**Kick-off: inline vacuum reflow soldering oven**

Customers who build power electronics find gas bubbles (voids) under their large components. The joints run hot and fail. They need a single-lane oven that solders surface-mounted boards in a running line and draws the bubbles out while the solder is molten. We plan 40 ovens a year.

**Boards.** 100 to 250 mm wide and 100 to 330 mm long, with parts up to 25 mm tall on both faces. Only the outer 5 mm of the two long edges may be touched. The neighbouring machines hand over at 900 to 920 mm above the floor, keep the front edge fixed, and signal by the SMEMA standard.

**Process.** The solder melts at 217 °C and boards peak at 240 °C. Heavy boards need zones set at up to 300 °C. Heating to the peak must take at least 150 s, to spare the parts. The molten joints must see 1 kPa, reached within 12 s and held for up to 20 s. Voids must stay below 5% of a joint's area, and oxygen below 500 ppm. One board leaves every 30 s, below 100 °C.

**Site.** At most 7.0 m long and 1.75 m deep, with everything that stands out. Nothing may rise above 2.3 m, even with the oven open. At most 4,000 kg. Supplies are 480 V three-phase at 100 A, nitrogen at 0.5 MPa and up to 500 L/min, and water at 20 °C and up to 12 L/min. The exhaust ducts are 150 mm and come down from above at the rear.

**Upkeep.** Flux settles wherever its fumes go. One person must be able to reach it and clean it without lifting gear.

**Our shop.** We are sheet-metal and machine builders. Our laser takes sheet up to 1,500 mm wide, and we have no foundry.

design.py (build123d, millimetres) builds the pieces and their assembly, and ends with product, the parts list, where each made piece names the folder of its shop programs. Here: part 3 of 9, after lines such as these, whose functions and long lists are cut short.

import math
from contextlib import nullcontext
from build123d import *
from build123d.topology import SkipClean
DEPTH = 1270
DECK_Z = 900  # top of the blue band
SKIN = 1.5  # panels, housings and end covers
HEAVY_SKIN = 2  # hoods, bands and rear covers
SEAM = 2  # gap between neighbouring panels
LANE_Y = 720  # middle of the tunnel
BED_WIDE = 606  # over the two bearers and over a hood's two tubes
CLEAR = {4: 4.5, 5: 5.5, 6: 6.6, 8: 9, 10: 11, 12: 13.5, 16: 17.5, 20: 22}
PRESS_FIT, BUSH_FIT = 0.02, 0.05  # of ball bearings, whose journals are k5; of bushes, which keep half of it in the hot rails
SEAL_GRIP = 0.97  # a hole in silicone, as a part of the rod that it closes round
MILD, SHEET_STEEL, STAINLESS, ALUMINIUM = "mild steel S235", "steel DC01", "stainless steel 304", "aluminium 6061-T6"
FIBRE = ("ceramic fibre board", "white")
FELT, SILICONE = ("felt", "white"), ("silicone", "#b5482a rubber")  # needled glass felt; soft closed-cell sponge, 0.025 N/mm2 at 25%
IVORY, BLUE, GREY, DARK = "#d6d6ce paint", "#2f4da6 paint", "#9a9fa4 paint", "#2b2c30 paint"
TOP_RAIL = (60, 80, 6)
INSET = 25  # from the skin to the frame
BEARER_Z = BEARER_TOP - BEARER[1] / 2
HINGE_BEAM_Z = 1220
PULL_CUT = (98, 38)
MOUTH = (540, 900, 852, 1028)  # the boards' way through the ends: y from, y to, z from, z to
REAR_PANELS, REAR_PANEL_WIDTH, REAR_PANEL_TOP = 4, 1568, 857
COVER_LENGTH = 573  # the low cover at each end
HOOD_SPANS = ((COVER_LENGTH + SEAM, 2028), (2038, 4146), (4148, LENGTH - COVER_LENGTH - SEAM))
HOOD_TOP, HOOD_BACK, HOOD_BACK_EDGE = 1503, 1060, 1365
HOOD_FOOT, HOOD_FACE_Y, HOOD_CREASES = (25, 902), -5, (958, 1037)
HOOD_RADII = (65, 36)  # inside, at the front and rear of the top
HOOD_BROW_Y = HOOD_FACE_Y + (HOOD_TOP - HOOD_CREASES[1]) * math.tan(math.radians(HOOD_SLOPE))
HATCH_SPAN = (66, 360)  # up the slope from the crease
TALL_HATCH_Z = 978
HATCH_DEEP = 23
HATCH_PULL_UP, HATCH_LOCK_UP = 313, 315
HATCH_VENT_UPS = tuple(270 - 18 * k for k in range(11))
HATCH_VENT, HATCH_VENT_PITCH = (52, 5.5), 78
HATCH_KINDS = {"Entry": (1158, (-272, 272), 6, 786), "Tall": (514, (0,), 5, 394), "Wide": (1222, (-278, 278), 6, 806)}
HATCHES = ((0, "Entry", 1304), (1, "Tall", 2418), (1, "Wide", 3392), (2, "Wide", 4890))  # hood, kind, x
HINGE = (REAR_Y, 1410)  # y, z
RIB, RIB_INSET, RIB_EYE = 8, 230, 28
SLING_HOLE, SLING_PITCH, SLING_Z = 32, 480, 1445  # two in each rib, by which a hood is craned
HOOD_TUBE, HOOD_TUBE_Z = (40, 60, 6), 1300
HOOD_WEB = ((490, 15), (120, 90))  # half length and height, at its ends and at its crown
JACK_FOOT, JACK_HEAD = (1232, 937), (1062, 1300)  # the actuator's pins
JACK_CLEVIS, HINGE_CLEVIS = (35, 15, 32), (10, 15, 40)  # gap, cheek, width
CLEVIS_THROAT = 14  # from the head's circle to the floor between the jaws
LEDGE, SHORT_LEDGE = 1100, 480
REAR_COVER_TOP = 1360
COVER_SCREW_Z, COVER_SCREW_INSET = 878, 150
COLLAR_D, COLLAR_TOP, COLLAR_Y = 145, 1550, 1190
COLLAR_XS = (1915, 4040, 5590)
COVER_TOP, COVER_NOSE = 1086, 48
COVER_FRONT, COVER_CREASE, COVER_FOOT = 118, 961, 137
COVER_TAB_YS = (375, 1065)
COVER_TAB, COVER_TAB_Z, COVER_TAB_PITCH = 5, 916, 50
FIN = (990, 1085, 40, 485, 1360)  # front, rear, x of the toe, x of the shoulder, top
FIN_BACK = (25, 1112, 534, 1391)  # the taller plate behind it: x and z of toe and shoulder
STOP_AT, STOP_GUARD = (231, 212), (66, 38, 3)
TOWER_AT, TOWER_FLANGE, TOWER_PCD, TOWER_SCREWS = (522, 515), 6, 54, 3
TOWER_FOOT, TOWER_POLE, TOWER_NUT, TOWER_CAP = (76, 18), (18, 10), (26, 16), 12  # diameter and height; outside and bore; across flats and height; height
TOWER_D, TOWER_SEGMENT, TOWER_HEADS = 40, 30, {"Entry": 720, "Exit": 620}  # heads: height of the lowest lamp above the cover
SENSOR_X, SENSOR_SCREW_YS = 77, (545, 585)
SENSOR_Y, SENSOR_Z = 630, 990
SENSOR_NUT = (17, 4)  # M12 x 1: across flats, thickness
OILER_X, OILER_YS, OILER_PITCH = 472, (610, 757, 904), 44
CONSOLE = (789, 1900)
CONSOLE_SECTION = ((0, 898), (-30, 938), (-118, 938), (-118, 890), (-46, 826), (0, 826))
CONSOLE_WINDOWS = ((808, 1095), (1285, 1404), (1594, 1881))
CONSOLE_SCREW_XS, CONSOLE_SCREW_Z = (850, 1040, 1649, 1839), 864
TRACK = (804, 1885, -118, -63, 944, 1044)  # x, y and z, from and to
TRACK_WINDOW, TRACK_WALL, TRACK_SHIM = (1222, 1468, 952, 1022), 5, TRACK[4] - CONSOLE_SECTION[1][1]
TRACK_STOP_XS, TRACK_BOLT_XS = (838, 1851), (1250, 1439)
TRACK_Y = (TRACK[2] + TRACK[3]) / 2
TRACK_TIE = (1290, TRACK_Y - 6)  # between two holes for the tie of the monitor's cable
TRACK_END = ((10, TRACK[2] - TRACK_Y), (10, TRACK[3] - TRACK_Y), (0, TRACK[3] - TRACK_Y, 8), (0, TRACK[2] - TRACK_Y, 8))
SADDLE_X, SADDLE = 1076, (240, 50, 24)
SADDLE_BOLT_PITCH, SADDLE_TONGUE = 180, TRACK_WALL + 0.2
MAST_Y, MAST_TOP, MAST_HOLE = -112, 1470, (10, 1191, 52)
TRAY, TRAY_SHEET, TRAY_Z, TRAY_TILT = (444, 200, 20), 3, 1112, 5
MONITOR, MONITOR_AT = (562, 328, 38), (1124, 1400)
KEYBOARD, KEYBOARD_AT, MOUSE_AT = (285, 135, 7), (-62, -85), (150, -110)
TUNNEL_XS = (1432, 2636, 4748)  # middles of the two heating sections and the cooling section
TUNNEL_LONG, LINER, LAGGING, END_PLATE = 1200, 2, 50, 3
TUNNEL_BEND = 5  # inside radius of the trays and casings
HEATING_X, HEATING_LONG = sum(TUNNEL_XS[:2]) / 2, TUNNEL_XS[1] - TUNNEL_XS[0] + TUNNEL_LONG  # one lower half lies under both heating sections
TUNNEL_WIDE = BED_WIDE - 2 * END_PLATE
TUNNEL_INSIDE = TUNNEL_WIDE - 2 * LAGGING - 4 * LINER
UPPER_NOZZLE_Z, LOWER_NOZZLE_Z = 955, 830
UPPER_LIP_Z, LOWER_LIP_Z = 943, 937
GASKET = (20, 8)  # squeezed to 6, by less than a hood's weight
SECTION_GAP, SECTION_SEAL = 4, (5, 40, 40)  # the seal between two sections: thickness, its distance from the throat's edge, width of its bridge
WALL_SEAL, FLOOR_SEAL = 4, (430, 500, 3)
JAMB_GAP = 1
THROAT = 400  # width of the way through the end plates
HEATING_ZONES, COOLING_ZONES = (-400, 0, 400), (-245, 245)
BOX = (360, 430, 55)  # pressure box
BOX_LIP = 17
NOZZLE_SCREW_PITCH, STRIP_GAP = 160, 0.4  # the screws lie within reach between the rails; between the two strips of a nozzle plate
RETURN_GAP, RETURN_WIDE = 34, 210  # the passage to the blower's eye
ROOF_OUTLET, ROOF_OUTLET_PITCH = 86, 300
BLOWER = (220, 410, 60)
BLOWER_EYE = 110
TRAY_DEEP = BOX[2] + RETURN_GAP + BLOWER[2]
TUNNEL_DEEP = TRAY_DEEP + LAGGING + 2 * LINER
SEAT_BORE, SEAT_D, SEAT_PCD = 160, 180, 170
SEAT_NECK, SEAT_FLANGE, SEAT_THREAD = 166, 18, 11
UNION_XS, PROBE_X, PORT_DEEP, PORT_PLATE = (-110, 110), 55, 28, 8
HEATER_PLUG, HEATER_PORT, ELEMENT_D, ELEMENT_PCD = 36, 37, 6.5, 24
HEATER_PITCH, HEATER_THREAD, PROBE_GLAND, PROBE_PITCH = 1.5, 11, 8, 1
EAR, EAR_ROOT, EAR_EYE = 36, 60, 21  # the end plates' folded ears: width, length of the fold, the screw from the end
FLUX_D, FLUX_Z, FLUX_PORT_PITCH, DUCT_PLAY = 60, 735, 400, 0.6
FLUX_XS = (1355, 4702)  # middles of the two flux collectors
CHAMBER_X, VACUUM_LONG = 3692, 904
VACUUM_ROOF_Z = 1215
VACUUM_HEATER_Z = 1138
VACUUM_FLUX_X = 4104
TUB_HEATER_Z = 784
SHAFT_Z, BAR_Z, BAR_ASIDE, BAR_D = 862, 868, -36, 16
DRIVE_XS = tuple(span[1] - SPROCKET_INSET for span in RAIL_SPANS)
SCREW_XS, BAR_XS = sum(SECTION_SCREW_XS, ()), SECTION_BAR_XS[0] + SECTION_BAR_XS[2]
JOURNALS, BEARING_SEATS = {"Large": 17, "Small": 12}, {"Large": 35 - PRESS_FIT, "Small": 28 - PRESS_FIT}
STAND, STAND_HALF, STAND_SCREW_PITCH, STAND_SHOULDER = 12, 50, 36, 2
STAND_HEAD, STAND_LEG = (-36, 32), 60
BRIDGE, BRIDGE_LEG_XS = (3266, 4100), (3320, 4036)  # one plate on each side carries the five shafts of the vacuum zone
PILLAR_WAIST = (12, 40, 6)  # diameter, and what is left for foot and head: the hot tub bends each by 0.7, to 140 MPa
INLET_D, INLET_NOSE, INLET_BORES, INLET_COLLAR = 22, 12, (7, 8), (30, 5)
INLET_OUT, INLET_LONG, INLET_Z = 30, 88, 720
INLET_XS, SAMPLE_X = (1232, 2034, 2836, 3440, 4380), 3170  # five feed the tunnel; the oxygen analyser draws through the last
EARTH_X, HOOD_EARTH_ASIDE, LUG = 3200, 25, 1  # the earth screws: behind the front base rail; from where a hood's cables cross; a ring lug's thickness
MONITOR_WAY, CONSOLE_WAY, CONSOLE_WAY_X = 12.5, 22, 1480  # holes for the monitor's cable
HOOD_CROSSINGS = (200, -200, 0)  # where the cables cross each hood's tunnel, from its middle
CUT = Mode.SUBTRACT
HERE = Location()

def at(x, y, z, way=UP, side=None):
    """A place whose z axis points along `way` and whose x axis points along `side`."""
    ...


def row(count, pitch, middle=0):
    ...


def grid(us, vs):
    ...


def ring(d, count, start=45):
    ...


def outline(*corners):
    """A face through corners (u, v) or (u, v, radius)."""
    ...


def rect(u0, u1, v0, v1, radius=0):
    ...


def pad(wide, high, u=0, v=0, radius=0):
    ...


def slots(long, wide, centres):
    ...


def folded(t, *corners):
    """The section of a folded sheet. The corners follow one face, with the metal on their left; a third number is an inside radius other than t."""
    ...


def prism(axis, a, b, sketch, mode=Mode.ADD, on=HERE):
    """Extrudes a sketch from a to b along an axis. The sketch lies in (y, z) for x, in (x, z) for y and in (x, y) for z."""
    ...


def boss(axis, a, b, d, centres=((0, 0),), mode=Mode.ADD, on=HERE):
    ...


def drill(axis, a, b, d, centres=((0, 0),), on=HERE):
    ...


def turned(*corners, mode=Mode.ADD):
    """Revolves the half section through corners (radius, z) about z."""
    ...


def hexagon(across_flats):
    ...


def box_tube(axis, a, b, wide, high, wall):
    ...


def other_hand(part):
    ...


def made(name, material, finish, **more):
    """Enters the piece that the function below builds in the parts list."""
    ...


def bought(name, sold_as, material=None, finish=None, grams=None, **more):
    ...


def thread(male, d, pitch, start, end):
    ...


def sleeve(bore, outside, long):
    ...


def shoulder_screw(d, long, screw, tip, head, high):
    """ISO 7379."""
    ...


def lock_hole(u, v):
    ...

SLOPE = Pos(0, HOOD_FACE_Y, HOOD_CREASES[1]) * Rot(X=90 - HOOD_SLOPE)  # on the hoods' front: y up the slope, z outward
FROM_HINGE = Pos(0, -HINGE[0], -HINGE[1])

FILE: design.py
def hood_corners(inset):
    """The hood's section, moved inward."""
    corners = [(HOOD_BACK, HOOD_BACK_EDGE), (HOOD_BACK, HOOD_TOP), (HOOD_BROW_Y, HOOD_TOP), (HOOD_FACE_Y, HOOD_CREASES[1]), (HOOD_FACE_Y, HOOD_CREASES[0]), HOOD_FOOT]
    radii = (0, HOOD_RADII[1], HOOD_RADII[0], 4, 4, 0)
    lefts = [Vector(a[1] - b[1], b[0] - a[0]).normalized() for a, b in zip(corners, corners[1:])]
    moved = [Vector(*c) + (a + b) * (inset / (1 + a.dot(b))) for c, a, b in zip(corners, lefts[:1] + lefts, lefts + lefts[-1:])]
    return [(spot.X, spot.Y, radius) for spot, radius in zip(moved, radii)]


def hood_skin(k):
    x0, x1 = HOOD_SPANS[k]
    with BuildPart() as skin:
        prism("x", 0, x1 - x0, folded(HEAVY_SKIN, *hood_corners(0)), on=FROM_HINGE)
        for _, kind, x in (hatch for hatch in HATCHES if hatch[0] == k):
            u0, u1 = row(2, HATCH_KINDS[kind][0] + 2 * SEAM, x - x0)
            if kind == "Tall":
                prism("y", -10, 5, rect(u0, u1, TALL_HATCH_Z - SEAM, HOOD_CREASES[1] + 15), CUT, FROM_HINGE)
            prism("z", -5, 1, rect(u0, u1, 5 if kind == "Tall" else HATCH_SPAN[0] - SEAM, HATCH_SPAN[1] + SEAM), CUT, FROM_HINGE * SLOPE)
        ribs = [pad(RIB + 2, 2 * (HINGE[1] + 31 - HOOD_BACK_EDGE), x, HOOD_BACK_EDGE) for x in (RIB_INSET, x1 - x0 - RIB_INSET)]
        prism("y", HOOD_BACK - 5, HOOD_BACK, ribs, CUT, FROM_HINGE)
    return skin.part


@made("Entry hood", SHEET_STEEL, IVORY)
def make_entry_hood():
    return hood_skin(0)


@made("Middle hood", SHEET_STEEL, IVORY)
def make_middle_hood():
    return hood_skin(1)


@made("Exit hood", SHEET_STEEL, IVORY)
def make_exit_hood():
    return hood_skin(2)


@made("Hood end wall", SHEET_STEEL, IVORY)
def make_hood_end_wall():
    rim, sill, jamb = hood_corners(HEAVY_SKIN), COVER_TOP - 15, COVER_FOOT + 15
    with BuildPart() as wall:
        prism("x", 0, HEAVY_SKIN, outline(*rim, (jamb, rim[-1][1]), (jamb, sill, 10), (FIN[0] + 15, sill, 10)), on=FROM_HINGE)
    return wall.part


@made("Hood former", SHEET_STEEL, IVORY)
def make_hood_former():
    with BuildPart() as former:
        prism("x", 0, HEAVY_SKIN, outline(*hood_corners(HEAVY_SKIN), *hood_corners(45)[::-1]), on=FROM_HINGE)
    return former.part


@made("Hood rib", MILD, IVORY)
def make_hood_rib():
    top, seat, (y, z), eye = HOOD_TOP - HEAVY_SKIN, HOOD_TUBE_Z + HOOD_TUBE[1] / 2, HINGE, RIB_EYE
    y0, y1 = row(2, BED_WIDE, LANE_Y)
    arm = [(HOOD_BACK - 20, z - eye, 10), (y + eye, z - eye, eye), (y + eye, z + eye, eye), (HOOD_BACK - 15, z + eye, 10), (y1 - 10, top)]
    arch = [(y0 - 100, top), (y0 - 100, top - 30), (y0, seat), (y0 + HOOD_TUBE[0], seat), (y0 + 90, z - 20, 40), (y1 - 90, z - 20, 40), (y1 - HOOD_TUBE[0], seat), (y1, seat)]
    with BuildPart() as rib:
        prism("x", -RIB / 2, RIB / 2, outline(*arch, *arm), on=FROM_HINGE)
        drill("x", -RIB, RIB, 16)
        drill("x", -RIB, RIB, SLING_HOLE, grid(row(2, SLING_PITCH, LANE_Y), [SLING_Z]), FROM_HINGE)
    return rib.part


@bought("Hinge bush", "sintered bronze bush 12 x 16 x 8", "sintered bronze", "bronze", 5)
def make_hinge_bush():
    return sleeve(12.04, 16 + BUSH_FIT, RIB)


def hood_earth_x(k):
    return TUNNEL_XS[k] + HOOD_CROSSINGS[k] + HOOD_EARTH_ASIDE * (1 if k == 2 else -1)


def hood_tube(k):
    x0, x1 = HOOD_SPANS[k]
    hangers = ear_xs(TUNNEL_XS[k], TUNNEL_LONG) + (ear_xs(CHAMBER_X, VACUUM_LONG) if k == 1 else [])
    with BuildPart() as tube:
        box_tube("x", 5, x1 - x0 - 5, *HOOD_TUBE)
        drill("y", -HOOD_TUBE[0], HOOD_TUBE[0], 6, [(x - x0, 0) for x in hangers])
        drill("z", 0, HOOD_TUBE[1], 6, [(hood_earth_x(k) - x0, 0)])
    return tube.part


@made("Entry hood tube", MILD, IVORY)
def make_entry_hood_tube():
    return hood_tube(0)


@made("Middle hood tube", MILD, IVORY)
def make_middle_hood_tube():
    return hood_tube(1)


@made("Exit hood tube", MILD, IVORY)
def make_exit_hood_tube():
    return hood_tube(2)


@made("Hood web", MILD, IVORY)
def make_hood_web():
    """Stands on the middle hood's rear tube, which the actuator bends with 2.9 kN m between the ribs."""
    half = [(HOOD_WEB[0][0], 0), (*HOOD_WEB[0], 5), (*HOOD_WEB[1], 50)]
    with BuildPart() as web:
        prism("y", -RIB / 2, RIB / 2, outline(*half, *[(-corner[0], *corner[1:]) for corner in half[::-1]]))
    return web.part


def clevis(gap, cheek, wide, reach, root=0):
    """A round-topped fork whose pin lies along x, `reach` above its foot, and screws into the right cheek. root: the radius between the jaws."""
    half = gap / 2 + cheek
    with BuildPart() as fork:
        prism("x", -half, half, outline((-wide / 2, -reach), (wide / 2, -reach), (wide / 2, wide / 2, wide / 2), (-wide / 2, wide / 2, wide / 2)))
        prism("y", -wide, wide, rect(-gap / 2, gap / 2, -wide / 2 - CLEVIS_THROAT - root, wide, root), CUT)
        drill("x", -half, 0, 12)
        drill("x", 0, half, 10)
    return fork.part


@made("Hinge clevis", MILD, DARK)
def make_hinge_clevis():
    return clevis(*HINGE_CLEVIS, HINGE[1] - HINGE_BEAM_Z - TOP_RAIL[1] / 2, root=HINGE_CLEVIS[0] / 2)


@made("Actuator clevis", MILD, DARK)
def make_actuator_clevis():
    return clevis(*JACK_CLEVIS, JACK_HEAD[0] - LANE_Y - BED_WIDE / 2)


@bought("Hinge pin", "shoulder screw ISO 7379 12 x 25, M10", "steel", "blackened steel", 46, threads=[thread(True, 10, 1.5, (0, 0, -25), (0, 0, -41))])
def make_hinge_pin():
    return shoulder_screw(12, sum(HINGE_CLEVIS[:2]), 10, 16, 18, 9)


@bought("Actuator pin", "shoulder screw ISO 7379 12 x 50, M10", "steel", "blackened steel", 68, threads=[thread(True, 10, 1.5, (0, 0, -50), (0, 0, -66))])
def make_actuator_pin():
    return shoulder_screw(12, sum(JACK_CLEVIS[:2]), 10, 16, 18, 9)


def on_slope(up, out):
    spot = (SLOPE * Pos(0, up, out)).position
    return spot.Y, spot.Z


def hatch(kind):
    """A lift-out panel in a hood's front, flanged at top and bottom; z = 0 is its face."""
    wide, fields, columns, pull_pitch = HATCH_KINDS[kind]
    top = [on_slope(HATCH_SPAN[1], -HATCH_DEEP), on_slope(HATCH_SPAN[1], 0)]
    short = [on_slope(HATCH_SPAN[0], 0), on_slope(HATCH_SPAN[0], -HATCH_DEEP)]
    tall = [(HOOD_FACE_Y, HOOD_CREASES[1], 4.5), (HOOD_FACE_Y, TALL_HATCH_Z), (HOOD_FACE_Y + HATCH_DEEP, TALL_HATCH_Z)]
    with BuildPart() as panel:
        prism("x", -wide / 2, wide / 2, folded(SKIN, *top, *(tall if kind == "Tall" else short)), on=SLOPE.inverse())
        vents = grid([x for field in fields for x in row(columns, HATCH_VENT_PITCH, field)], HATCH_VENT_UPS)
        prism("z", -2 * SKIN, SKIN, slots(*HATCH_VENT, vents) + [pad(*PULL_CUT, x, HATCH_PULL_UP) for x in row(2, pull_pitch)], CUT)
        prism("z", -2 * SKIN, SKIN, lock_hole(0, HATCH_LOCK_UP), CUT)
    return panel.part


@made("Entry hatch", SHEET_STEEL, IVORY)
def make_entry_hatch():
    return hatch("Entry")


@made("Tall hatch", SHEET_STEEL, IVORY)
def make_tall_hatch():
    return hatch("Tall")


@made("Wide hatch", SHEET_STEEL, IVORY)
def make_wide_hatch():
    return hatch("Wide")


def hatch_ledge(long):
    """Spot welded behind the edge of a hatch opening, which lies toward +y."""
    with BuildPart() as ledge:
        prism("x", -long / 2, long / 2, folded(HEAVY_SKIN, (16, -HATCH_DEEP), (0, -HATCH_DEEP), (0, -HEAVY_SKIN), (-15, -HEAVY_SKIN)))
    return ledge.part


@made("Hatch ledge", SHEET_STEEL, IVORY)
def make_hatch_ledge():
    return hatch_ledge(LEDGE)


@made("Short hatch ledge", SHEET_STEEL, IVORY)
def make_short_hatch_ledge():
    return hatch_ledge(SHORT_LEDGE)


def rear_cover(k):
    x0, x1 = HOOD_SPANS[k]
    long, edge = x1 - x0, Pos(0, -DEPTH, -REAR_COVER_TOP)
    with BuildPart() as cover:
        prism("x", 0, long, folded(HEAVY_SKIN, (DEPTH, REAR_PANEL_TOP + SEAM), (DEPTH, REAR_COVER_TOP), (HOOD_BACK + 5, REAR_COVER_TOP)), on=edge)
        notches = [rect(x - 22, x + 22, HOOD_BACK, HINGE[0] + 26) for x in (RIB_INSET, long - RIB_INSET)] + [pad(90, 60, long / 2, HOOD_BACK, 5)]
        prism("z", REAR_COVER_TOP - HEAVY_SKIN, REAR_COVER_TOP, notches, CUT, edge)
        drill("z", REAR_COVER_TOP - HEAVY_SKIN, REAR_COVER_TOP, COLLAR_D - 5, [(COLLAR_XS[k] - x0, COLLAR_Y)], edge)
        drill("y", DEPTH - HEAVY_SKIN, DEPTH, CLEAR[5], grid((COVER_SCREW_INSET, long - COVER_SCREW_INSET), (COVER_SCREW_Z, HINGE_BEAM_Z)), edge)
    return cover.part


@made("Entry rear cover", SHEET_STEEL, IVORY)
def make_entry_rear_cover():
    return rear_cover(0)


@made("Middle rear cover", SHEET_STEEL, IVORY)
def make_middle_rear_cover():
    return rear_cover(1)


@made("Exit rear cover", SHEET_STEEL, IVORY)
def make_exit_rear_cover():
    return rear_cover(2)


@made("Rear cover end", SHEET_STEEL, IVORY)
def make_rear_cover_end():
    y0, y1, top = HOOD_BACK + 5 - DEPTH, -HEAVY_SKIN, -HEAVY_SKIN
    low = COVER_TOP - 15 - REAR_COVER_TOP
    with BuildPart() as wall:
        prism("x", 0, HEAVY_SKIN, outline((y0, low), (y1, low), (y1, top, HEAVY_SKIN), (y0, top)))
    return wall.part


@made("Exhaust collar", SHEET_STEEL, IVORY)
def make_exhaust_collar():
    return sleeve(COLLAR_D - 2 * SKIN, COLLAR_D, COLLAR_TOP - REAR_COVER_TOP)  # takes a 150 flexible duct


# ---------------------------------------------------------------- End covers

FROM_DECK = Pos(0, 0, -DECK_Z)


def nose(inset):
    """The rolled corner between a cover's top and its end, moved inward, with its inside radius."""
    return inset, COVER_TOP - inset, COVER_NOSE


def cover_screws():
    return [(y, COVER_TAB_Z) for tab in COVER_TAB_YS for y in row(2, COVER_TAB_PITCH, tab)]


def tower_holes():
    return [(TOWER_AT[0] + u, TOWER_AT[1] + v) for u, v in ring(TOWER_PCD, TOWER_SCREWS, 90)]


def oiler_holes():
    return grid(row(2, OILER_PITCH, OILER_X), OILER_YS)


def end_cover(oilers):
    low = COVER_TOP - SKIN
    with BuildPart() as cover:
        prism("y", COVER_FRONT, DEPTH, folded(SKIN, (COVER_LENGTH, COVER_TOP), nose(0), (0, DECK_Z)), on=FROM_DECK)
        prism("x", 0, SKIN, [outline((COVER_FRONT, COVER_CREASE), (COVER_FRONT, DECK_Z), (COVER_FOOT, DECK_Z)), rect(*MOUTH, 3)], CUT, FROM_DECK)
        drill("x", 0, SKIN, CLEAR[5], cover_screws(), FROM_DECK)
        drill("z", low, COVER_TOP, 22.3, [STOP_AT], FROM_DECK)
        drill("z", low, COVER_TOP, 14, [TOWER_AT], FROM_DECK)
        drill("z", low, COVER_TOP, CLEAR[4], tower_holes() + grid([SENSOR_X], SENSOR_SCREW_YS), FROM_DECK)
        if oilers:
            drill("z", low, COVER_TOP, 30, grid([OILER_X], OILER_YS), FROM_DECK)
            drill("z", low, COVER_TOP, CLEAR[4], oiler_holes(), FROM_DECK)
    return cover.part


@made("Entry cover", SHEET_STEEL, IVORY)
def make_entry_cover():
    return end_cover(True)


@made("Exit cover", SHEET_STEEL, IVORY)
def make_exit_cover():
    return other_hand(end_cover(False))


def cheek_outline(low):
    return outline((SKIN, low), (COVER_LENGTH, low), (COVER_LENGTH, COVER_TOP - SKIN), nose(SKIN))


@made("Entry cover front", SHEET_STEEL, IVORY)
def make_entry_cover_front():
    with BuildPart() as cheek:
        prism("x", 0, COVER_LENGTH, folded(SKIN, (COVER_FRONT, COVER_TOP), (COVER_FRONT, COVER_CREASE), (COVER_FOOT, DECK_Z)), on=FROM_DECK)
        prism("y", 0, DEPTH, cheek_outline(DECK_Z - 1), Mode.INTERSECT, FROM_DECK)
    return cheek.part


@made("Exit cover front", SHEET_STEEL, IVORY)
def make_exit_cover_front():
    return other_hand(make_entry_cover_front())


@made("Cover back", SHEET_STEEL, IVORY)
def make_cover_back():
    with BuildPart() as cheek:
        prism("y", -SKIN / 2, SKIN / 2, cheek_outline(REAR_PANEL_TOP + SEAM), on=FROM_DECK)
    return cheek.part


@made("Fin front", SHEET_STEEL, IVORY)
def make_fin_front():
    toe, shoulder, high = FIN[2], FIN[3], FIN[4] - COVER_TOP
    with BuildPart() as cheek:
        prism("y", -SKIN / 2, SKIN / 2, outline((toe, 0), (COVER_LENGTH, 0), (COVER_LENGTH, high), (shoulder, high, 2 * SKIN), (toe, 2)))
    return cheek.part


@made("Fin ridge", SHEET_STEEL, IVORY)
def make_fin_ridge():
    half, high = (FIN[1] - FIN[0] - SKIN) / 2, FIN[4] - COVER_TOP
    with BuildPart() as ridge:
        prism("y", -half, half, folded(SKIN, (COVER_LENGTH, high), (FIN[3], high), (FIN[2], 2)))
    return ridge.part


@made("Fin back", SHEET_STEEL, IVORY)
def make_fin_back():
    toe, low, shoulder, high = FIN_BACK[0], FIN_BACK[1] - COVER_TOP, FIN_BACK[2], FIN_BACK[3] - COVER_TOP
    with BuildPart() as cheek:
        prism("y", -HEAVY_SKIN / 2, HEAVY_SKIN / 2, outline((toe, -COVER_NOSE), (COVER_LENGTH, -COVER_NOSE), (COVER_LENGTH, high), (shoulder, high, 10), (toe, low, 10)))
        prism("y", -HEAVY_SKIN, HEAVY_SKIN, outline((0, -high), (COVER_LENGTH, -high), (COVER_LENGTH, 0), (0, 0, COVER_NOSE + SKIN)), CUT)  # follows the cover's nose
    return cheek.part


@made("Cover tab", MILD, BLUE)
def make_cover_tab():
    with BuildPart() as tab:
        prism("x", -COVER_TAB, 0, rect(-40, 40, -30, 30, 3))
        drill("x", -COVER_TAB, 0, 5, grid(row(2, COVER_TAB_PITCH), [COVER_TAB_Z - DECK_Z]))
    return tab.part


@made("Cover doubler", MILD, IVORY)
def make_cover_doubler():
    """Spot welded under a cover's top to take the screws of the tower and the oiler lids."""
    with BuildPart() as plate:
        prism("z", -2, 2, rect(OILER_X - 35, TOWER_AT[0] + 35, TOWER_AT[1] - 35, OILER_YS[-1] + 35, 5))
        drill("z", -2, 2, 4, tower_holes() + oiler_holes())
        drill("z", -2, 2, 14, [TOWER_AT])
        drill("z", -2, 2, 30, grid([OILER_X], OILER_YS))
    return plate.part


@made("Sensor bracket", MILD, DARK)
def make_sensor_bracket():
    top, web, own = COVER_TOP - SKIN, SENSOR_SCREW_YS[1] + 18, Pos(0, -SENSOR_Y, -SENSOR_Z)
    with BuildPart() as bracket:
        prism("x", -15, 15, folded(4, (SENSOR_Y + 16, SENSOR_Z), (web, SENSOR_Z), (web, top), (SENSOR_SCREW_YS[0] - 10, top)), on=own)
        drill("z", top - 4, top, 4, grid([0], SENSOR_SCREW_YS), own)
        drill("z", -4, 0, 12)
    return bracket.part


def sensor_nut(z):
    prism("z", z, z + SENSOR_NUT[1], hexagon(SENSOR_NUT[0]))


@bought("Board sensor", "diffuse photoelectric sensor M12 x 1 with lock nut, range 100, 24 V", "brass", "nickel", 25, threads=[thread(True, 12, 1, (0, 0, -30), (0, 0, 15))])
def make_board_sensor():
    with BuildPart() as sensor:
        turned((0, -29), (4.5, -29), (4.5, -30), (6, -30), (6, 15), (5, 15), (5, 25), (0, 25))
        sensor_nut(-4 - SENSOR_NUT[1])
    return sensor.part


@made("Oiler lid", SHEET_STEEL, IVORY)
def make_oiler_lid():
    with BuildPart() as lid:
        boss("z", 0, SKIN, OILER_PITCH + 14)
        drill("z", 0, SKIN, CLEAR[4], grid(row(2, OILER_PITCH), [0]))
    return lid.part


@bought("Oil sight dome", "clear sight dome 26 x 22", "PC", "clear", 5)
def make_oil_sight_dome():
    with BuildPart() as dome:
        turned((11, 0), (13, 0), (13, 22, 10), (0, 22), (0, 20), (11, 20, 8))
    return dome.part


TOWER = "signal tower 40 mm, three LED segments, 24 V 3 W, on a tube cut to length"


def tower_pole(end):
    """The conical foot with its clamp nut, the pole, the lamps' socket, their tie rod and the cap."""
    (foot, cone), (tube, bore), head = TOWER_FOOT, (d / 2 for d in TOWER_POLE), TOWER_HEADS[end]
    neck, top, r, holes = head - 40, head + 3 * TOWER_SEGMENT, TOWER_D / 2, ring(TOWER_PCD, TOWER_SCREWS, 90)
    with BuildPart() as pole:
        base = [(bore, 0), (foot / 2, 0), (foot / 2, TOWER_FLANGE, 2), (15, cone, 4), (tube, cone)]
        cap = [(2, top), (r, top), (r, top + TOWER_CAP, 5), (0, top + TOWER_CAP)]
        turned(*base, (tube, neck), (12, neck), (r, neck + 20), (r, head), (2, head), *cap, (0, neck), (bore, neck))
        prism("z", cone, cone + TOWER_NUT[1], hexagon(TOWER_NUT[0]))
        drill("z", cone, cone + TOWER_NUT[1], 2 * bore)
        drill("z", 0, cone, CLEAR[4], holes)
        drill("z", TOWER_FLANGE, cone, 9, holes)
    return pole.part


@bought("Entry tower pole", TOWER, "PC", "#dcdad0 plastic", 230)
def make_entry_tower_pole():
    return tower_pole("Entry")


@bought("Exit tower pole", TOWER, "PC", "#dcdad0 plastic", 210)
def make_exit_tower_pole():
    return tower_pole("Exit")


def tower_lamp():
    with BuildPart() as lamp:
        boss("z", 0, TOWER_SEGMENT, TOWER_D)
        chamfer(lamp.edges().filter_by(GeomType.CIRCLE), 1)
        drill("z", 0, TOWER_SEGMENT, 4.2)
    return lamp.part


@bought("Green lamp", TOWER, "PC", "#1f8a3c plastic", 40)
def make_green_lamp():
    return tower_lamp()


@bought("Amber lamp", TOWER, "PC", "#f0a91e plastic", 40)
def make_amber_lamp():
    return tower_lamp()


@bought("Red lamp", TOWER, "PC", "#b3202a plastic", 40)
def make_red_lamp():
    return tower_lamp()


@bought("Stop guard", "emergency stop guard 66 x 66 x 38, for a 22 mm button", "PA6", "#e3ac22 plastic", 30)
def make_stop_guard():
    wide, high, wall = STOP_GUARD
    with BuildPart() as guard:
        prism("z", 0, high, pad(wide, wide, radius=12))
        prism("z", SKIN, high, pad(wide - 2 * wall, wide - 2 * wall, radius=12 - wall), CUT)
        drill("z", 0, SKIN, 22.3)
        for turn in (0, 90):
            prism("y", -wide, wide, rect(-18, 18, 18, 50, 5), CUT, Rot(Z=turn))
    return guard.part


# ---------------------------------------------------------------- Operator station


@made("Console beam", SHEET_STEEL, GREY)
def make_console_beam():
    own = Pos(-CONSOLE[0], 0, -DECK_Z)
    (y0, z0), (y1, z1) = CONSOLE_SECTION[3:5]
    underside = own * at(0, (y0 + y1) / 2, (z0 + z1) / 2, (0, z1 - z0, y0 - y1))
    with BuildPart() as beam:
        prism("x", CONSOLE[0] + HEAVY_SKIN, CONSOLE[1] - HEAVY_SKIN, folded(3, *CONSOLE_SECTION), on=own)
        prism("z", -4, 1, [rect(*span, -24, 24, 3) for span in CONSOLE_WINDOWS], CUT, underside)
        top = CONSOLE_SECTION[1][1]
        drill("z", top - 3, top, CLEAR[6], grid(TRACK_BOLT_XS, [TRACK_Y]), own)
        drill("z", top - 3, top, 28, [(sum(CONSOLE) / 2, TRACK_Y)], own)
    return beam.part


@made("Console end", SHEET_STEEL, GREY)
def make_console_end():
    with BuildPart() as end:
        prism("x", 0, HEAVY_SKIN, outline(CONSOLE_SECTION[0], *[(*corner, 6) for corner in CONSOLE_SECTION[1:-1]], CONSOLE_SECTION[-1]), on=FROM_DECK)
    return end.part


@made("Console boss", MILD, GREY)
def make_console_boss():
    return sleeve(CLEAR[6], 25, INSET + 1)


@made("Console back", MILD, DARK)
def make_console_back():
    own = Pos(-CONSOLE[0], 0, -CONSOLE_SCREW_Z)
    with BuildPart() as plate:
        prism("y", -5, -1, rect(CONSOLE[0] + 5, CONSOLE[1] - 5, CONSOLE_SECTION[-1][1] + 3, CONSOLE_SECTION[0][1] - 4), on=own)
        drill("y", -5, 0, CLEAR[6], grid(CONSOLE_SCREW_XS, [CONSOLE_SCREW_Z]), own)
        drill("y", -5, 0, CONSOLE_WAY, [(CONSOLE_WAY_X, CONSOLE_SCREW_Z)], own)
    return plate.part


TRACK_MIDDLE = Pos(-TRACK[0], -TRACK_Y, -sum(TRACK[4:]) / 2)


def track_openings():
    """The window through the track's sides, and the slot in its top."""
    x, _, z = TRACK_MIDDLE.position
    return Pos(x, z) * rect(*TRACK_WINDOW, 16), Pos(x, 0) * rect(TRACK_STOP_XS[0] + 12, TRACK_STOP_XS[1] - 12, -8, 8, 8)

@made("Monitor track", MILD, GREY)
def make_monitor_track():
    (x0, x1, y0, y1, z0, z1), (window, slot) = TRACK, track_openings()
    with BuildPart() as track:
        box_tube("x", 10, x1 - x0 - 10, y1 - y0, z1 - z0, TRACK_WALL)
        prism("y", y0 - y1, y1 - y0, window, CUT)
        prism("z", 0, z1 - z0, slot, CUT)
        drill("z", z1 - TRACK_WALL, z1, 5, grid(TRACK_STOP_XS, [TRACK_Y]), TRACK_MIDDLE)
        drill("z", z0, z0 + TRACK_WALL, CLEAR[6], grid(TRACK_BOLT_XS, [TRACK_Y]) + grid([TRACK_TIE[0]], row(2, 14, TRACK_TIE[1])), TRACK_MIDDLE)
        drill("z", z0, z0 + TRACK_WALL, 28, [(sum(CONSOLE) / 2, TRACK_Y)], TRACK_MIDDLE)
    return track.part


@made("Track end", MILD, GREY)
def make_track_end():
    high = TRACK[5] - TRACK[4]
    with BuildPart() as end:
        prism("z", -high / 2, high / 2, outline(*TRACK_END))
    return end.part


@made("Track shim", MILD, GREY)
def make_track_shim():
    with BuildPart() as shim:
        prism("z", 0, TRACK_SHIM, pad(TRACK[1] - TRACK[0] - 40, 40))
        drill("z", 0, TRACK_SHIM, 6, [(x - sum(CONSOLE) / 2, 0) for x in TRACK_BOLT_XS])
        drill("z", 0, TRACK_SHIM, 28)
        prism("z", 0, TRACK_SHIM, pad(20, 20, TRACK_TIE[0] - sum(CONSOLE) / 2, TRACK_TIE[1] - TRACK_Y, 3), CUT)
    return shim.part


@made("Saddle", "acetal (POM)", "#8d9297 plastic")
def make_saddle():
    with BuildPart() as saddle:
        prism("z", 0, SADDLE[2], pad(*SADDLE[:2], radius=4))
        prism("z", -SADDLE_TONGUE, 0, pad(SADDLE[0] - 30, 15.7, radius=7.85))  # tongue in the track's slot
        drill("z", -SADDLE_TONGUE, SADDLE[2], CLEAR[6], grid(row(2, SADDLE_BOLT_PITCH), [0]))
        drill("z", -SADDLE_TONGUE, SADDLE[2], MONITOR_WAY)
    return saddle.part


@made("Saddle keeper", "brass C360", "brass")
def make_saddle_keeper():
    with BuildPart() as keeper:
        prism("z", -8, 0, pad(SADDLE[0] - 30, 40))
        drill("z", -8, 0, 6, grid(row(2, SADDLE_BOLT_PITCH), [0]))
        drill("z", -8, 0, MONITOR_WAY)
    return keeper.part


def vesa_holes():
    return grid(row(2, 100, MONITOR_AT[0]), row(2, 100, MONITOR_AT[1]))  # VESA 100


@made("Monitor mast", MILD, GREY)
def make_monitor_mast():
    foot = TRACK[5] + SADDLE[2]
    own = Pos(-SADDLE_X, -TRACK_Y, -foot)
    with BuildPart() as mast:
        prism("x", *row(2, SADDLE[0], SADDLE_X), folded(4, (MAST_Y, MAST_TOP), (MAST_Y, foot), (TRACK[3] - 5, foot)), on=own)
        drill("y", MAST_Y, MAST_Y + 4, MAST_HOLE[2], [(SADDLE_X + MAST_HOLE[0], MAST_HOLE[1])], own)
        drill("y", MAST_Y, MAST_Y + 4, CLEAR[4], vesa_holes(), own)
        drill("z", 0, 4, CLEAR[6], grid(row(2, SADDLE_BOLT_PITCH), [0]))
        drill("z", 0, 4, MONITOR_WAY)
    return mast.part


@made("Keyboard tray", SHEET_STEEL, "#b4b8be paint")
def make_keyboard_tray():
    half, deep, rim, relief = TRAY[0] / 2, TRAY[1], TRAY[2], 2 * TRAY_SHEET
    lean = rim * math.tan(math.radians(TRAY_TILT))  # the rear flange lies on the mast
    with BuildPart() as tray:
        prism("x", relief - half, half - relief, folded(TRAY_SHEET, (-lean, -rim), (0, 0), (-deep, 0), (-deep, -rim)))
        prism("y", relief - deep, -relief - 1, folded(TRAY_SHEET, (half, -rim), (half, 0), (-half, 0), (-half, -rim)))
    return tray.part


MONITOR_NAME = "24 inch monitor with USB hub, VESA 100, fed by USB-C, 20 V 25 W"


@bought("Monitor case", MONITOR_NAME, "ABS", "black plastic", 2900, threads=[thread(False, 4, 0.7, (x, y, 0), (x, y, 9)) for x, y in grid((-50, 50), (-50, 50))])
def make_monitor_case():
    wide, high, deep = MONITOR
    with BuildPart() as case:
        prism("z", deep - 14, deep, pad(wide, high, radius=4))
        prism("z", 0, deep - 14, pad(0.7 * wide, 0.62 * high, radius=20))
        prism("z", deep - 2, deep, pad(wide - 13, high - 25, 0, 6), CUT)
        drill("z", 0, 10, 4, grid((-50, 50), (-50, 50)))
    return case.part


@bought("Monitor screen", MONITOR_NAME, "glass", "#c3cfe6 plastic", 500)
def make_monitor_screen():
    wide, high, deep = MONITOR
    with BuildPart() as screen:
        prism("z", deep - 2, deep - 0.5, pad(wide - 16, high - 28, 0, 6))
    return screen.part


@bought("Keyboard", "compact USB keyboard 285 x 135, 5 V", "ABS", "#e4e2de plastic", 320)
def make_keyboard():
    with BuildPart() as keyboard:
        prism("z", 0, KEYBOARD[2] - 2.5, pad(*KEYBOARD[:2], radius=6))
        prism("z", KEYBOARD[2] - 2.5, KEYBOARD[2], [pad(15, 15, *key) for key in grid(row(14, 19), row(6, 19))])
    return keyboard.part


@bought("Mouse", "USB mouse, 5 V", "ABS", "black plastic", 85)
def make_mouse():
    with BuildPart() as mouse:
        for z, long, wide, shift in ((0, 54, 29, 0), (9, 55, 30, 0), (21, 42, 24, -6), (30, 15, 10, -12)):
            with BuildSketch(Plane.XY.offset(z)):
                with Locations((0, shift)):
                    Ellipse(wide, long)
        loft()
    return mouse.part


# ---------------------------------------------------------------- Tunnel
# A half is drawn with z away from the board. Lower halves are turned over about y, so their x runs against the boards.

UPPER_LIP, LOWER_LIP = UPPER_LIP_Z - UPPER_NOZZLE_Z, LOWER_NOZZLE_Z - LOWER_LIP_Z
WALL_IN, WALL_OUT = TUNNEL_INSIDE / 2, TUNNEL_WIDE / 2


LOWER_ZONES = tuple(x + zone - HEATING_X for x in TUNNEL_XS[:2] for zone in HEATING_ZONES)


def ear_xs(middle, long):
    return row(2, long - 2 * EAR_EYE, middle)


def seat_holes():
    return ring(SEAT_PCD, 3, 90)


def zone_ports(zones, deep=PORT_DEEP, cooled=False):
    ports = [(x, 17) for x in UNION_XS] if cooled else [(0, HEATER_PORT)]
    return [(zone + x, deep, d) for zone in zones for x, d in ports + [(PROBE_X, CLEAR[PROBE_GLAND])]]


def lower_ports(middle, long):
    """Where shafts and guide bars pass the walls of a lower half: x, depth, diameter."""
    shafts = [x for x in SCREW_XS + DRIVE_XS + BAR_XS if abs(x - middle) < long / 2]
    return [(middle - x, LOWER_NOZZLE_Z - (BAR_Z if x in BAR_XS else SHAFT_Z), JOURNALS["Large"] + 2) for x in shafts]


def inlet_xs(middle, long):
    return [x for x in sorted(INLET_XS + (SAMPLE_X,)) if abs(x - middle) < long / 2]


def front_ports(middle, long, flux):
    """The front wall also passes the flux ducts and the gas inlets."""
    inlets = [(middle - x, LOWER_NOZZLE_Z - INLET_Z, INLET_D) for x in inlet_xs(middle, long)]
    return lower_ports(middle, long) + inlets + [(middle - x, LOWER_NOZZLE_Z - FLUX_Z, FLUX_D) for x in flux]


def half_sizes(kind):
    """Length, the lips' depths at front and rear, and the holes in the front wall, rear wall and floor of a tunnel half."""
    long, lower = TUNNEL_LONG - 2 * END_PLATE, (LOWER_LIP, LOWER_LIP)
    heating, cooling, below = ([(x, 0, SEAT_BORE) for x in zones] for zones in (HEATING_ZONES, COOLING_ZONES, LOWER_ZONES))
    heated, chamber = (HEATING_X, HEATING_LONG), (CHAMBER_X, VACUUM_LONG)
    return {
        "Upper heating": (long, (UPPER_LIP, UPPER_LIP), zone_ports(HEATING_ZONES), [], heating),
        "Upper cooling": (long, (UPPER_LIP, UPPER_LIP), zone_ports(COOLING_ZONES, cooled=True), [], cooling),
        "Heating": (HEATING_LONG - 2 * END_PLATE, lower, zone_ports(LOWER_ZONES) + front_ports(*heated, row(2, FLUX_PORT_PITCH, FLUX_XS[0])), lower_ports(*heated), below),
        "Cooling": (long, lower, front_ports(TUNNEL_XS[2], TUNNEL_LONG, [FLUX_XS[1] + FLUX_PORT_PITCH / 2]), [], []),
        "Vacuum": (
            VACUUM_LONG - 2 * END_PLATE, (LOWER_LIP, LOWER_LIP + UPPER_LIP_Z - VACUUM_ROOF_Z),
            zone_ports([0], LOWER_NOZZLE_Z - TUB_HEATER_Z) + front_ports(*chamber, [VACUUM_FLUX_X]), lower_ports(*chamber), [(-x, y, d) for x, y, d in chamber_floor_holes()],
        ),
    }[kind]


def pierce(axis, a, b, holes):
    for d in sorted({hole[2] for hole in holes}):
        drill(axis, a, b, d, [hole[:2] for hole in holes if hole[2] == d])


def seat_screw_holes(floor):
    return [(x + u, y + v, CLEAR[5]) for x, y, d in floor if d == SEAT_BORE for u, v in seat_holes()]


def tunnel_section(*corners):
    return folded(LINER, *[(*corner, TUNNEL_BEND) for corner in corners])


def tray(kind):
    long, lips, front, rear, floor = half_sizes(kind)
    with BuildPart() as sheet:
        prism("x", -long / 2, long / 2, tunnel_section((-WALL_OUT, lips[0]), (-WALL_IN, lips[0]), (-WALL_IN, TRAY_DEEP), (WALL_IN, TRAY_DEEP), (WALL_IN, lips[1]), (WALL_OUT, lips[1])))
        pierce("y", -WALL_OUT, 0, [(x, z, {FLUX_D: FLUX_D + DUCT_PLAY, INLET_D: INLET_NOSE}.get(d, d)) for x, z, d in front])
        pierce("y", 0, WALL_OUT, rear)
        pierce("z", TRAY_DEEP, TUNNEL_DEEP, floor)
    return sheet.part


def casing(kind):
    long, lips, front, rear, floor = half_sizes(kind)
    with BuildPart() as sheet:
        prism("x", -long / 2, long / 2, tunnel_section((WALL_OUT, lips[1] + LINER), (WALL_OUT, TUNNEL_DEEP), (-WALL_OUT, TUNNEL_DEEP), (-WALL_OUT, lips[0] + LINER)))
        pierce("y", -WALL_OUT, 0, front)
        pierce("y", 0, WALL_OUT, rear)
        pierce("z", TRAY_DEEP, TUNNEL_DEEP, floor + seat_screw_holes(floor))
    return sheet.part


def eased(holes):
    """Holes in the lagging stand clear of what the sheets locate."""
    return [(u, v, SEAT_D + 1 if d == SEAT_BORE else max(round(d) + 1, 14)) for u, v, d in holes]


def wall_lagging(kind, rear=False):
    long, lips, *walls, _ = half_sizes(kind)
    with BuildPart() as slab:
        prism("y", -LAGGING / 2, LAGGING / 2, rect(-long / 2, long / 2, lips[rear] + LINER + TUNNEL_BEND, TUNNEL_DEEP - LINER - TUNNEL_BEND))
        pierce("y", -LAGGING, LAGGING, eased(walls[rear]))
    return slab.part


def floor_lagging(kind):
    long, *_, floor = half_sizes(kind)
    with BuildPart() as slab:
        prism("z", 0, LAGGING, pad(long, TUNNEL_INSIDE + 2 * LINER))
        pierce("z", 0, LAGGING, eased(floor))
    return slab.part


def ears(back, eye):
    """Folds an end plate's two ears toward +x. They reach past its edge at depth `back` to screws at depth `eye`."""
    y, root = BED_WIDE / 2 + END_PLATE, max(back - EAR_ROOT, 0)
    prism("z", root, back, folded(END_PLATE, (EAR, y), (0, y), (0, -y), (EAR, -y)))
    for side in (-y, y - END_PLATE):
        prism("y", side, side + END_PLATE, outline((2 * END_PLATE, back), (EAR, back), (EAR, eye + 20, 3), (2 * END_PLATE, eye + 20, 3)))
    prism("y", -y, y, slots(12, CLEAR[6], [(EAR_EYE, eye)]), CUT)  # the tunnel grows when hot


def end_plate(lip, eye):
    with BuildPart() as plate:
        prism("x", 0, END_PLATE, rect(-WALL_OUT, WALL_OUT, lip, TUNNEL_DEEP))
        prism("x", 0, END_PLATE, rect(-THROAT / 2, THROAT / 2, lip - 10, 0, 5), CUT)
        ears(TUNNEL_DEEP, eye)
    return plate.part


@made("Upper heating tray", STAINLESS, "stainless")
def make_upper_heating_tray():
    return tray("Upper heating")


@made("Upper heating casing", STAINLESS, "stainless")
def make_upper_heating_casing():
    return casing("Upper heating")


@made("Upper heating front lagging", *FIBRE)
def make_upper_heating_front_lagging():
    return wall_lagging("Upper heating")


@made("Upper heating rear lagging", *FIBRE)
def make_upper_heating_rear_lagging():
    return wall_lagging("Upper heating", rear=True)


@made("Upper heating floor lagging", *FIBRE)
def make_upper_heating_floor_lagging():
    return floor_lagging("Upper heating")


@made("Upper cooling tray", STAINLESS, "stainless")
def make_upper_cooling_tray():
    return tray("Upper cooling")


@made("Upper cooling casing", STAINLESS, "stainless")
def make_upper_cooling_casing():
    return casing("Upper cooling")


@made("Upper cooling front lagging", *FIBRE)
def make_upper_cooling_front_lagging():
    return wall_lagging("Upper cooling")


@made("Upper cooling floor lagging", *FIBRE)
def make_upper_cooling_floor_lagging():
    return floor_lagging("Upper cooling")


@made("Heating tray", STAINLESS, "stainless")
def make_heating_tray():
    return tray("Heating")


@made("Heating casing", STAINLESS, "stainless")
def make_heating_casing():
    return casing("Heating")


@made("Heating front lagging", *FIBRE)
def make_heating_front_lagging():
    return wall_lagging("Heating")


@made("Heating rear lagging", *FIBRE)
def make_heating_rear_lagging():
    return wall_lagging("Heating", rear=True)


@made("Heating floor lagging", *FIBRE)
def make_heating_floor_lagging():
    return floor_lagging("Heating")


@made("Cooling tray", STAINLESS, "stainless")
def make_cooling_tray():
    return tray("Cooling")


@made("Cooling casing", STAINLESS, "stainless")
def make_cooling_casing():
    return casing("Cooling")


@made("Cooling front lagging", *FIBRE)
def make_cooling_front_lagging():
    return wall_lagging("Cooling")


@made("Cooling rear lagging", *FIBRE)
def make_cooling_rear_lagging():
    return wall_lagging("Cooling", rear=True)


@made("Cooling floor lagging", *FIBRE)
def make_cooling_floor_lagging():
    return floor_lagging("Cooling")


@made("Vacuum tray", STAINLESS, "stainless")
def make_vacuum_tray():
    return tray("Vacuum")


@made("Vacuum casing", STAINLESS, "stainless")
def make_vacuum_casing():
    return casing("Vacuum")


@made("Vacuum front lagging", *FIBRE)
def make_vacuum_front_lagging():
    return wall_lagging("Vacuum")


@made("Vacuum rear lagging", *FIBRE)
def make_vacuum_rear_lagging():
    return wall_lagging("Vacuum", rear=True)


@made("Vacuum floor lagging", *FIBRE)
def make_vacuum_floor_lagging():
    return floor_lagging("Vacuum")


@made("Upper end plate", STAINLESS, "stainless")
def make_upper_end_plate():
    return end_plate(UPPER_LIP, HOOD_TUBE_Z - UPPER_NOZZLE_Z)


@made("Lower end plate", STAINLESS, "stainless")
def make_lower_end_plate():
    return end_plate(LOWER_LIP, LOWER_NOZZLE_Z - BEARER_Z)


@made("Vacuum exit plate", STAINLESS, "stainless")
def make_vacuum_exit_plate():
    top, jamb = half_sizes("Vacuum")[1][1], JAMB_GAP - WALL_IN
    with BuildPart() as plate:
        prism("x", 0, END_PLATE, outline((-WALL_OUT, TUNNEL_DEEP), (-WALL_OUT, LOWER_LIP), (jamb, LOWER_LIP), (jamb, top, 5), (WALL_OUT, top), (WALL_OUT, TUNNEL_DEEP)))
        prism("x", -END_PLATE, END_PLATE, rect(-THROAT / 2, THROAT / 2, LOWER_NOZZLE_Z - UPPER_NOZZLE_Z, 0, 5), CUT)
        ears(TUNNEL_DEEP, LOWER_NOZZLE_Z - BEARER_Z)
    return plate.part


@made("Vacuum entry plate", STAINLESS, "stainless")
def make_vacuum_entry_plate():
    return other_hand(make_vacuum_exit_plate())


ROOF_LIP, ROOF_HIGH = UPPER_LIP_Z - VACUUM_ROOF_Z, LAGGING + 2 * LINER
ROOF_HALF = VACUUM_LONG / 2 - END_PLATE
ROOF_PORTS = zone_ports([0], VACUUM_HEATER_Z - VACUUM_ROOF_Z)


@made("Roof tray", STAINLESS, "stainless")
def make_roof_tray():
    with BuildPart() as sheet:
        prism("x", -ROOF_HALF, ROOF_HALF, tunnel_section((-WALL_OUT, ROOF_LIP), (-WALL_IN, ROOF_LIP), (-WALL_IN, 0), (WALL_OUT, 0)))
        pierce("y", -WALL_OUT, 0, ROOF_PORTS)
        drill("z", 0, LINER, SEAT_BORE)
    return sheet.part


@made("Roof casing", STAINLESS, "stainless")
def make_roof_casing():
    floor = [(0, 0, SEAT_BORE)]
    with BuildPart() as sheet:
        prism("x", -ROOF_HALF, ROOF_HALF, tunnel_section((WALL_OUT, LINER), (WALL_OUT, ROOF_HIGH), (-WALL_OUT, ROOF_HIGH), (-WALL_OUT, ROOF_LIP + LINER)))
        pierce("y", -WALL_OUT, 0, ROOF_PORTS)
        pierce("z", 0, ROOF_HIGH, floor + seat_screw_holes(floor))
    return sheet.part


@made("Roof front lagging", *FIBRE)
def make_roof_front_lagging():
    with BuildPart() as slab:
        prism("y", -LAGGING / 2, LAGGING / 2, rect(-ROOF_HALF, ROOF_HALF, ROOF_LIP + LINER + TUNNEL_BEND, ROOF_HIGH - LINER - TUNNEL_BEND))
        pierce("y", -LAGGING, LAGGING, eased(ROOF_PORTS))
    return slab.part


@made("Roof lagging", *FIBRE)
def make_roof_lagging():
    with BuildPart() as slab:
        prism("z", 0, LAGGING, rect(-ROOF_HALF, ROOF_HALF, -WALL_IN - LINER, WALL_OUT - LINER - TUNNEL_BEND))
        drill("z", 0, LAGGING, SEAT_D + 1)
    return slab.part


@made("Roof entry plate", STAINLESS, "stainless")
def make_roof_entry_plate():
    with BuildPart() as plate:
        prism("x", 0, END_PLATE, outline((-WALL_OUT, ROOF_LIP), (-WALL_IN, ROOF_LIP), (-WALL_IN, 0, TUNNEL_BEND), (WALL_OUT, 0), (WALL_OUT, ROOF_HIGH), (-WALL_OUT, ROOF_HIGH)))
        ears(ROOF_HIGH, HOOD_TUBE_Z - VACUUM_ROOF_Z)
    return plate.part


@made("Roof exit plate", STAINLESS, "stainless")
def make_roof_exit_plate():
    return other_hand(make_roof_entry_plate())


def lip_gasket(kind):
    with BuildPart() as strip:
        prism("z", 0, GASKET[1], pad(half_sizes(kind)[0], GASKET[0]))
    return strip.part


@made("Heating gasket", *FELT)
def make_heating_gasket():
    return lip_gasket("Heating")


@made("Tunnel gasket", *SILICONE)
def make_tunnel_gasket():
    return lip_gasket("Cooling")


@made("Roof gasket", *FELT)
def make_roof_gasket():
    return lip_gasket("Vacuum")


@made("Roof end gasket", *FELT)
def make_roof_end_gasket():
    with BuildPart() as strip:
        prism("z", -GASKET[1], 0, rect(-GASKET[0] / 2, GASKET[0] / 2, TUNNEL_BEND - WALL_IN, WALL_IN + 15))
    return strip.part


def section_seal(lip):
    """Needled glass felt, round the throat of an end plate."""
    thick, back, bridge = SECTION_SEAL
    inner, outer = THROAT / 2 + 10, WALL_OUT - 10
    half = [(inner, back, 5), (inner, lip), (outer, lip), (outer, back + bridge, 20)]
    with BuildPart() as seal:
        prism("x", 0, thick, outline(*half, *[(-corner[0], *corner[1:]) for corner in half[::-1]]))
    return seal.part


@made("Upper section seal", *FELT)
def make_upper_section_seal():
    return section_seal(UPPER_LIP)


@made("Lower section seal", *FELT)
def make_lower_section_seal():
    return section_seal(LOWER_NOZZLE_Z - UPPER_LIP_Z)


def wall_seal(x0, x1, middle):
    """Lies between the casing and a plate with sealed bearings, round the shafts and bars that pass the wall."""
    with BuildPart() as seal:
        prism("y", -WALL_SEAL / 2, WALL_SEAL / 2, rect(x0 - middle, x1 - middle, *STAND_HEAD, 4))
        drill("y", -WALL_SEAL, WALL_SEAL, round(BEARING_SEATS["Small"]), [(x - middle, 0) for x in SCREW_XS + DRIVE_XS if x0 < x < x1])
        drill("y", -WALL_SEAL, WALL_SEAL, round(SEAL_GRIP * BAR_D, 1), [(x - middle, BAR_Z - SHAFT_Z) for x in BAR_XS if x0 < x < x1])
    return seal.part


@made("Bridge seal", *SILICONE)
def make_bridge_seal():
    return wall_seal(*BRIDGE, CHAMBER_X)


@made("Stand seal", *SILICONE)
def make_stand_seal():
    return wall_seal(*row(2, 2 * STAND_HALF, SCREW_XS[1]), SCREW_XS[1])


@made("Floor seal", *SILICONE)
def make_floor_seal():
    """Closes round the rods, pillars and ports under the vacuum zone."""
    with BuildPart() as seal:
        prism("z", -FLOOR_SEAL[2], 0, pad(*FLOOR_SEAL[:2], radius=20))
        pierce("z", -FLOOR_SEAL[2], 0, [(x, y, round(SEAL_GRIP * d, 1)) for x, y, d in chamber_stems(PILLAR_WAIST[0])])
    return seal.part


@made("Blower seat", STAINLESS, "stainless")
def make_blower_seat():
    """Its thin neck is welded to the tray and leads little heat out."""
    bore, neck, rim, under = SEAT_BORE / 2, SEAT_NECK / 2, SEAT_D / 2, LAGGING - SEAT_FLANGE
    with BuildPart() as seat:
        turned((bore, 0), (neck, 0), (neck, under), (rim, under), (rim, LAGGING), (bore, LAGGING))
        drill("z", LAGGING - SEAT_THREAD, LAGGING, 5, seat_holes())
    return seat.part


@made("Blower housing", STAINLESS, "stainless")
def make_blower_housing():
    """Bridges the return passage: gas comes in under its eye, and leaves down both ends into the pressure box."""
    x, y, high, span, t = BLOWER[0] / 2, BLOWER[1] / 2, BLOWER[2], RETURN_WIDE / 2, LINER
    with BuildPart() as housing:
        prism("y", -span, span, folded(t, (-x, high), (-x, 0), (x, 0), (x, high)))
        for turn in (HERE, Rot(Z=180)):
            prism("z", 2.5 * t, high, rect(x - t, x, -span - t, span + t), on=turn)
            prism("z", -RETURN_GAP, high, [folded(t, (x, span + t), (x, y), (-x, y)), rect(x - t, x, t + 0.4 - y, -span - t)], on=turn)
        drill("z", 0, t, BLOWER_EYE)
    return housing.part


@made("Roof blower housing", STAINLESS, "stainless")
def make_roof_blower_housing():
    x, y, high, relief = BLOWER[0] / 2, BLOWER[1] / 2, BLOWER[2], 2 * LINER
    with BuildPart() as pan:
        prism("y", relief - y, y - relief, folded(LINER, (-x, high), (-x, 0), (x, 0), (x, high)))
        prism("x", relief - x, x - relief, folded(LINER, (-y, high), (-y, 0), (y, 0), (y, high)))
        drill("z", 0, LINER, BLOWER_EYE)
        drill("z", 0, LINER, ROOF_OUTLET, grid([0], row(2, ROOF_OUTLET_PITCH)))
    return pan.part


def nozzle_screws():
    return grid(row(2, BOX[0] + BOX_LIP + 2), row(2, NOZZLE_SCREW_PITCH))
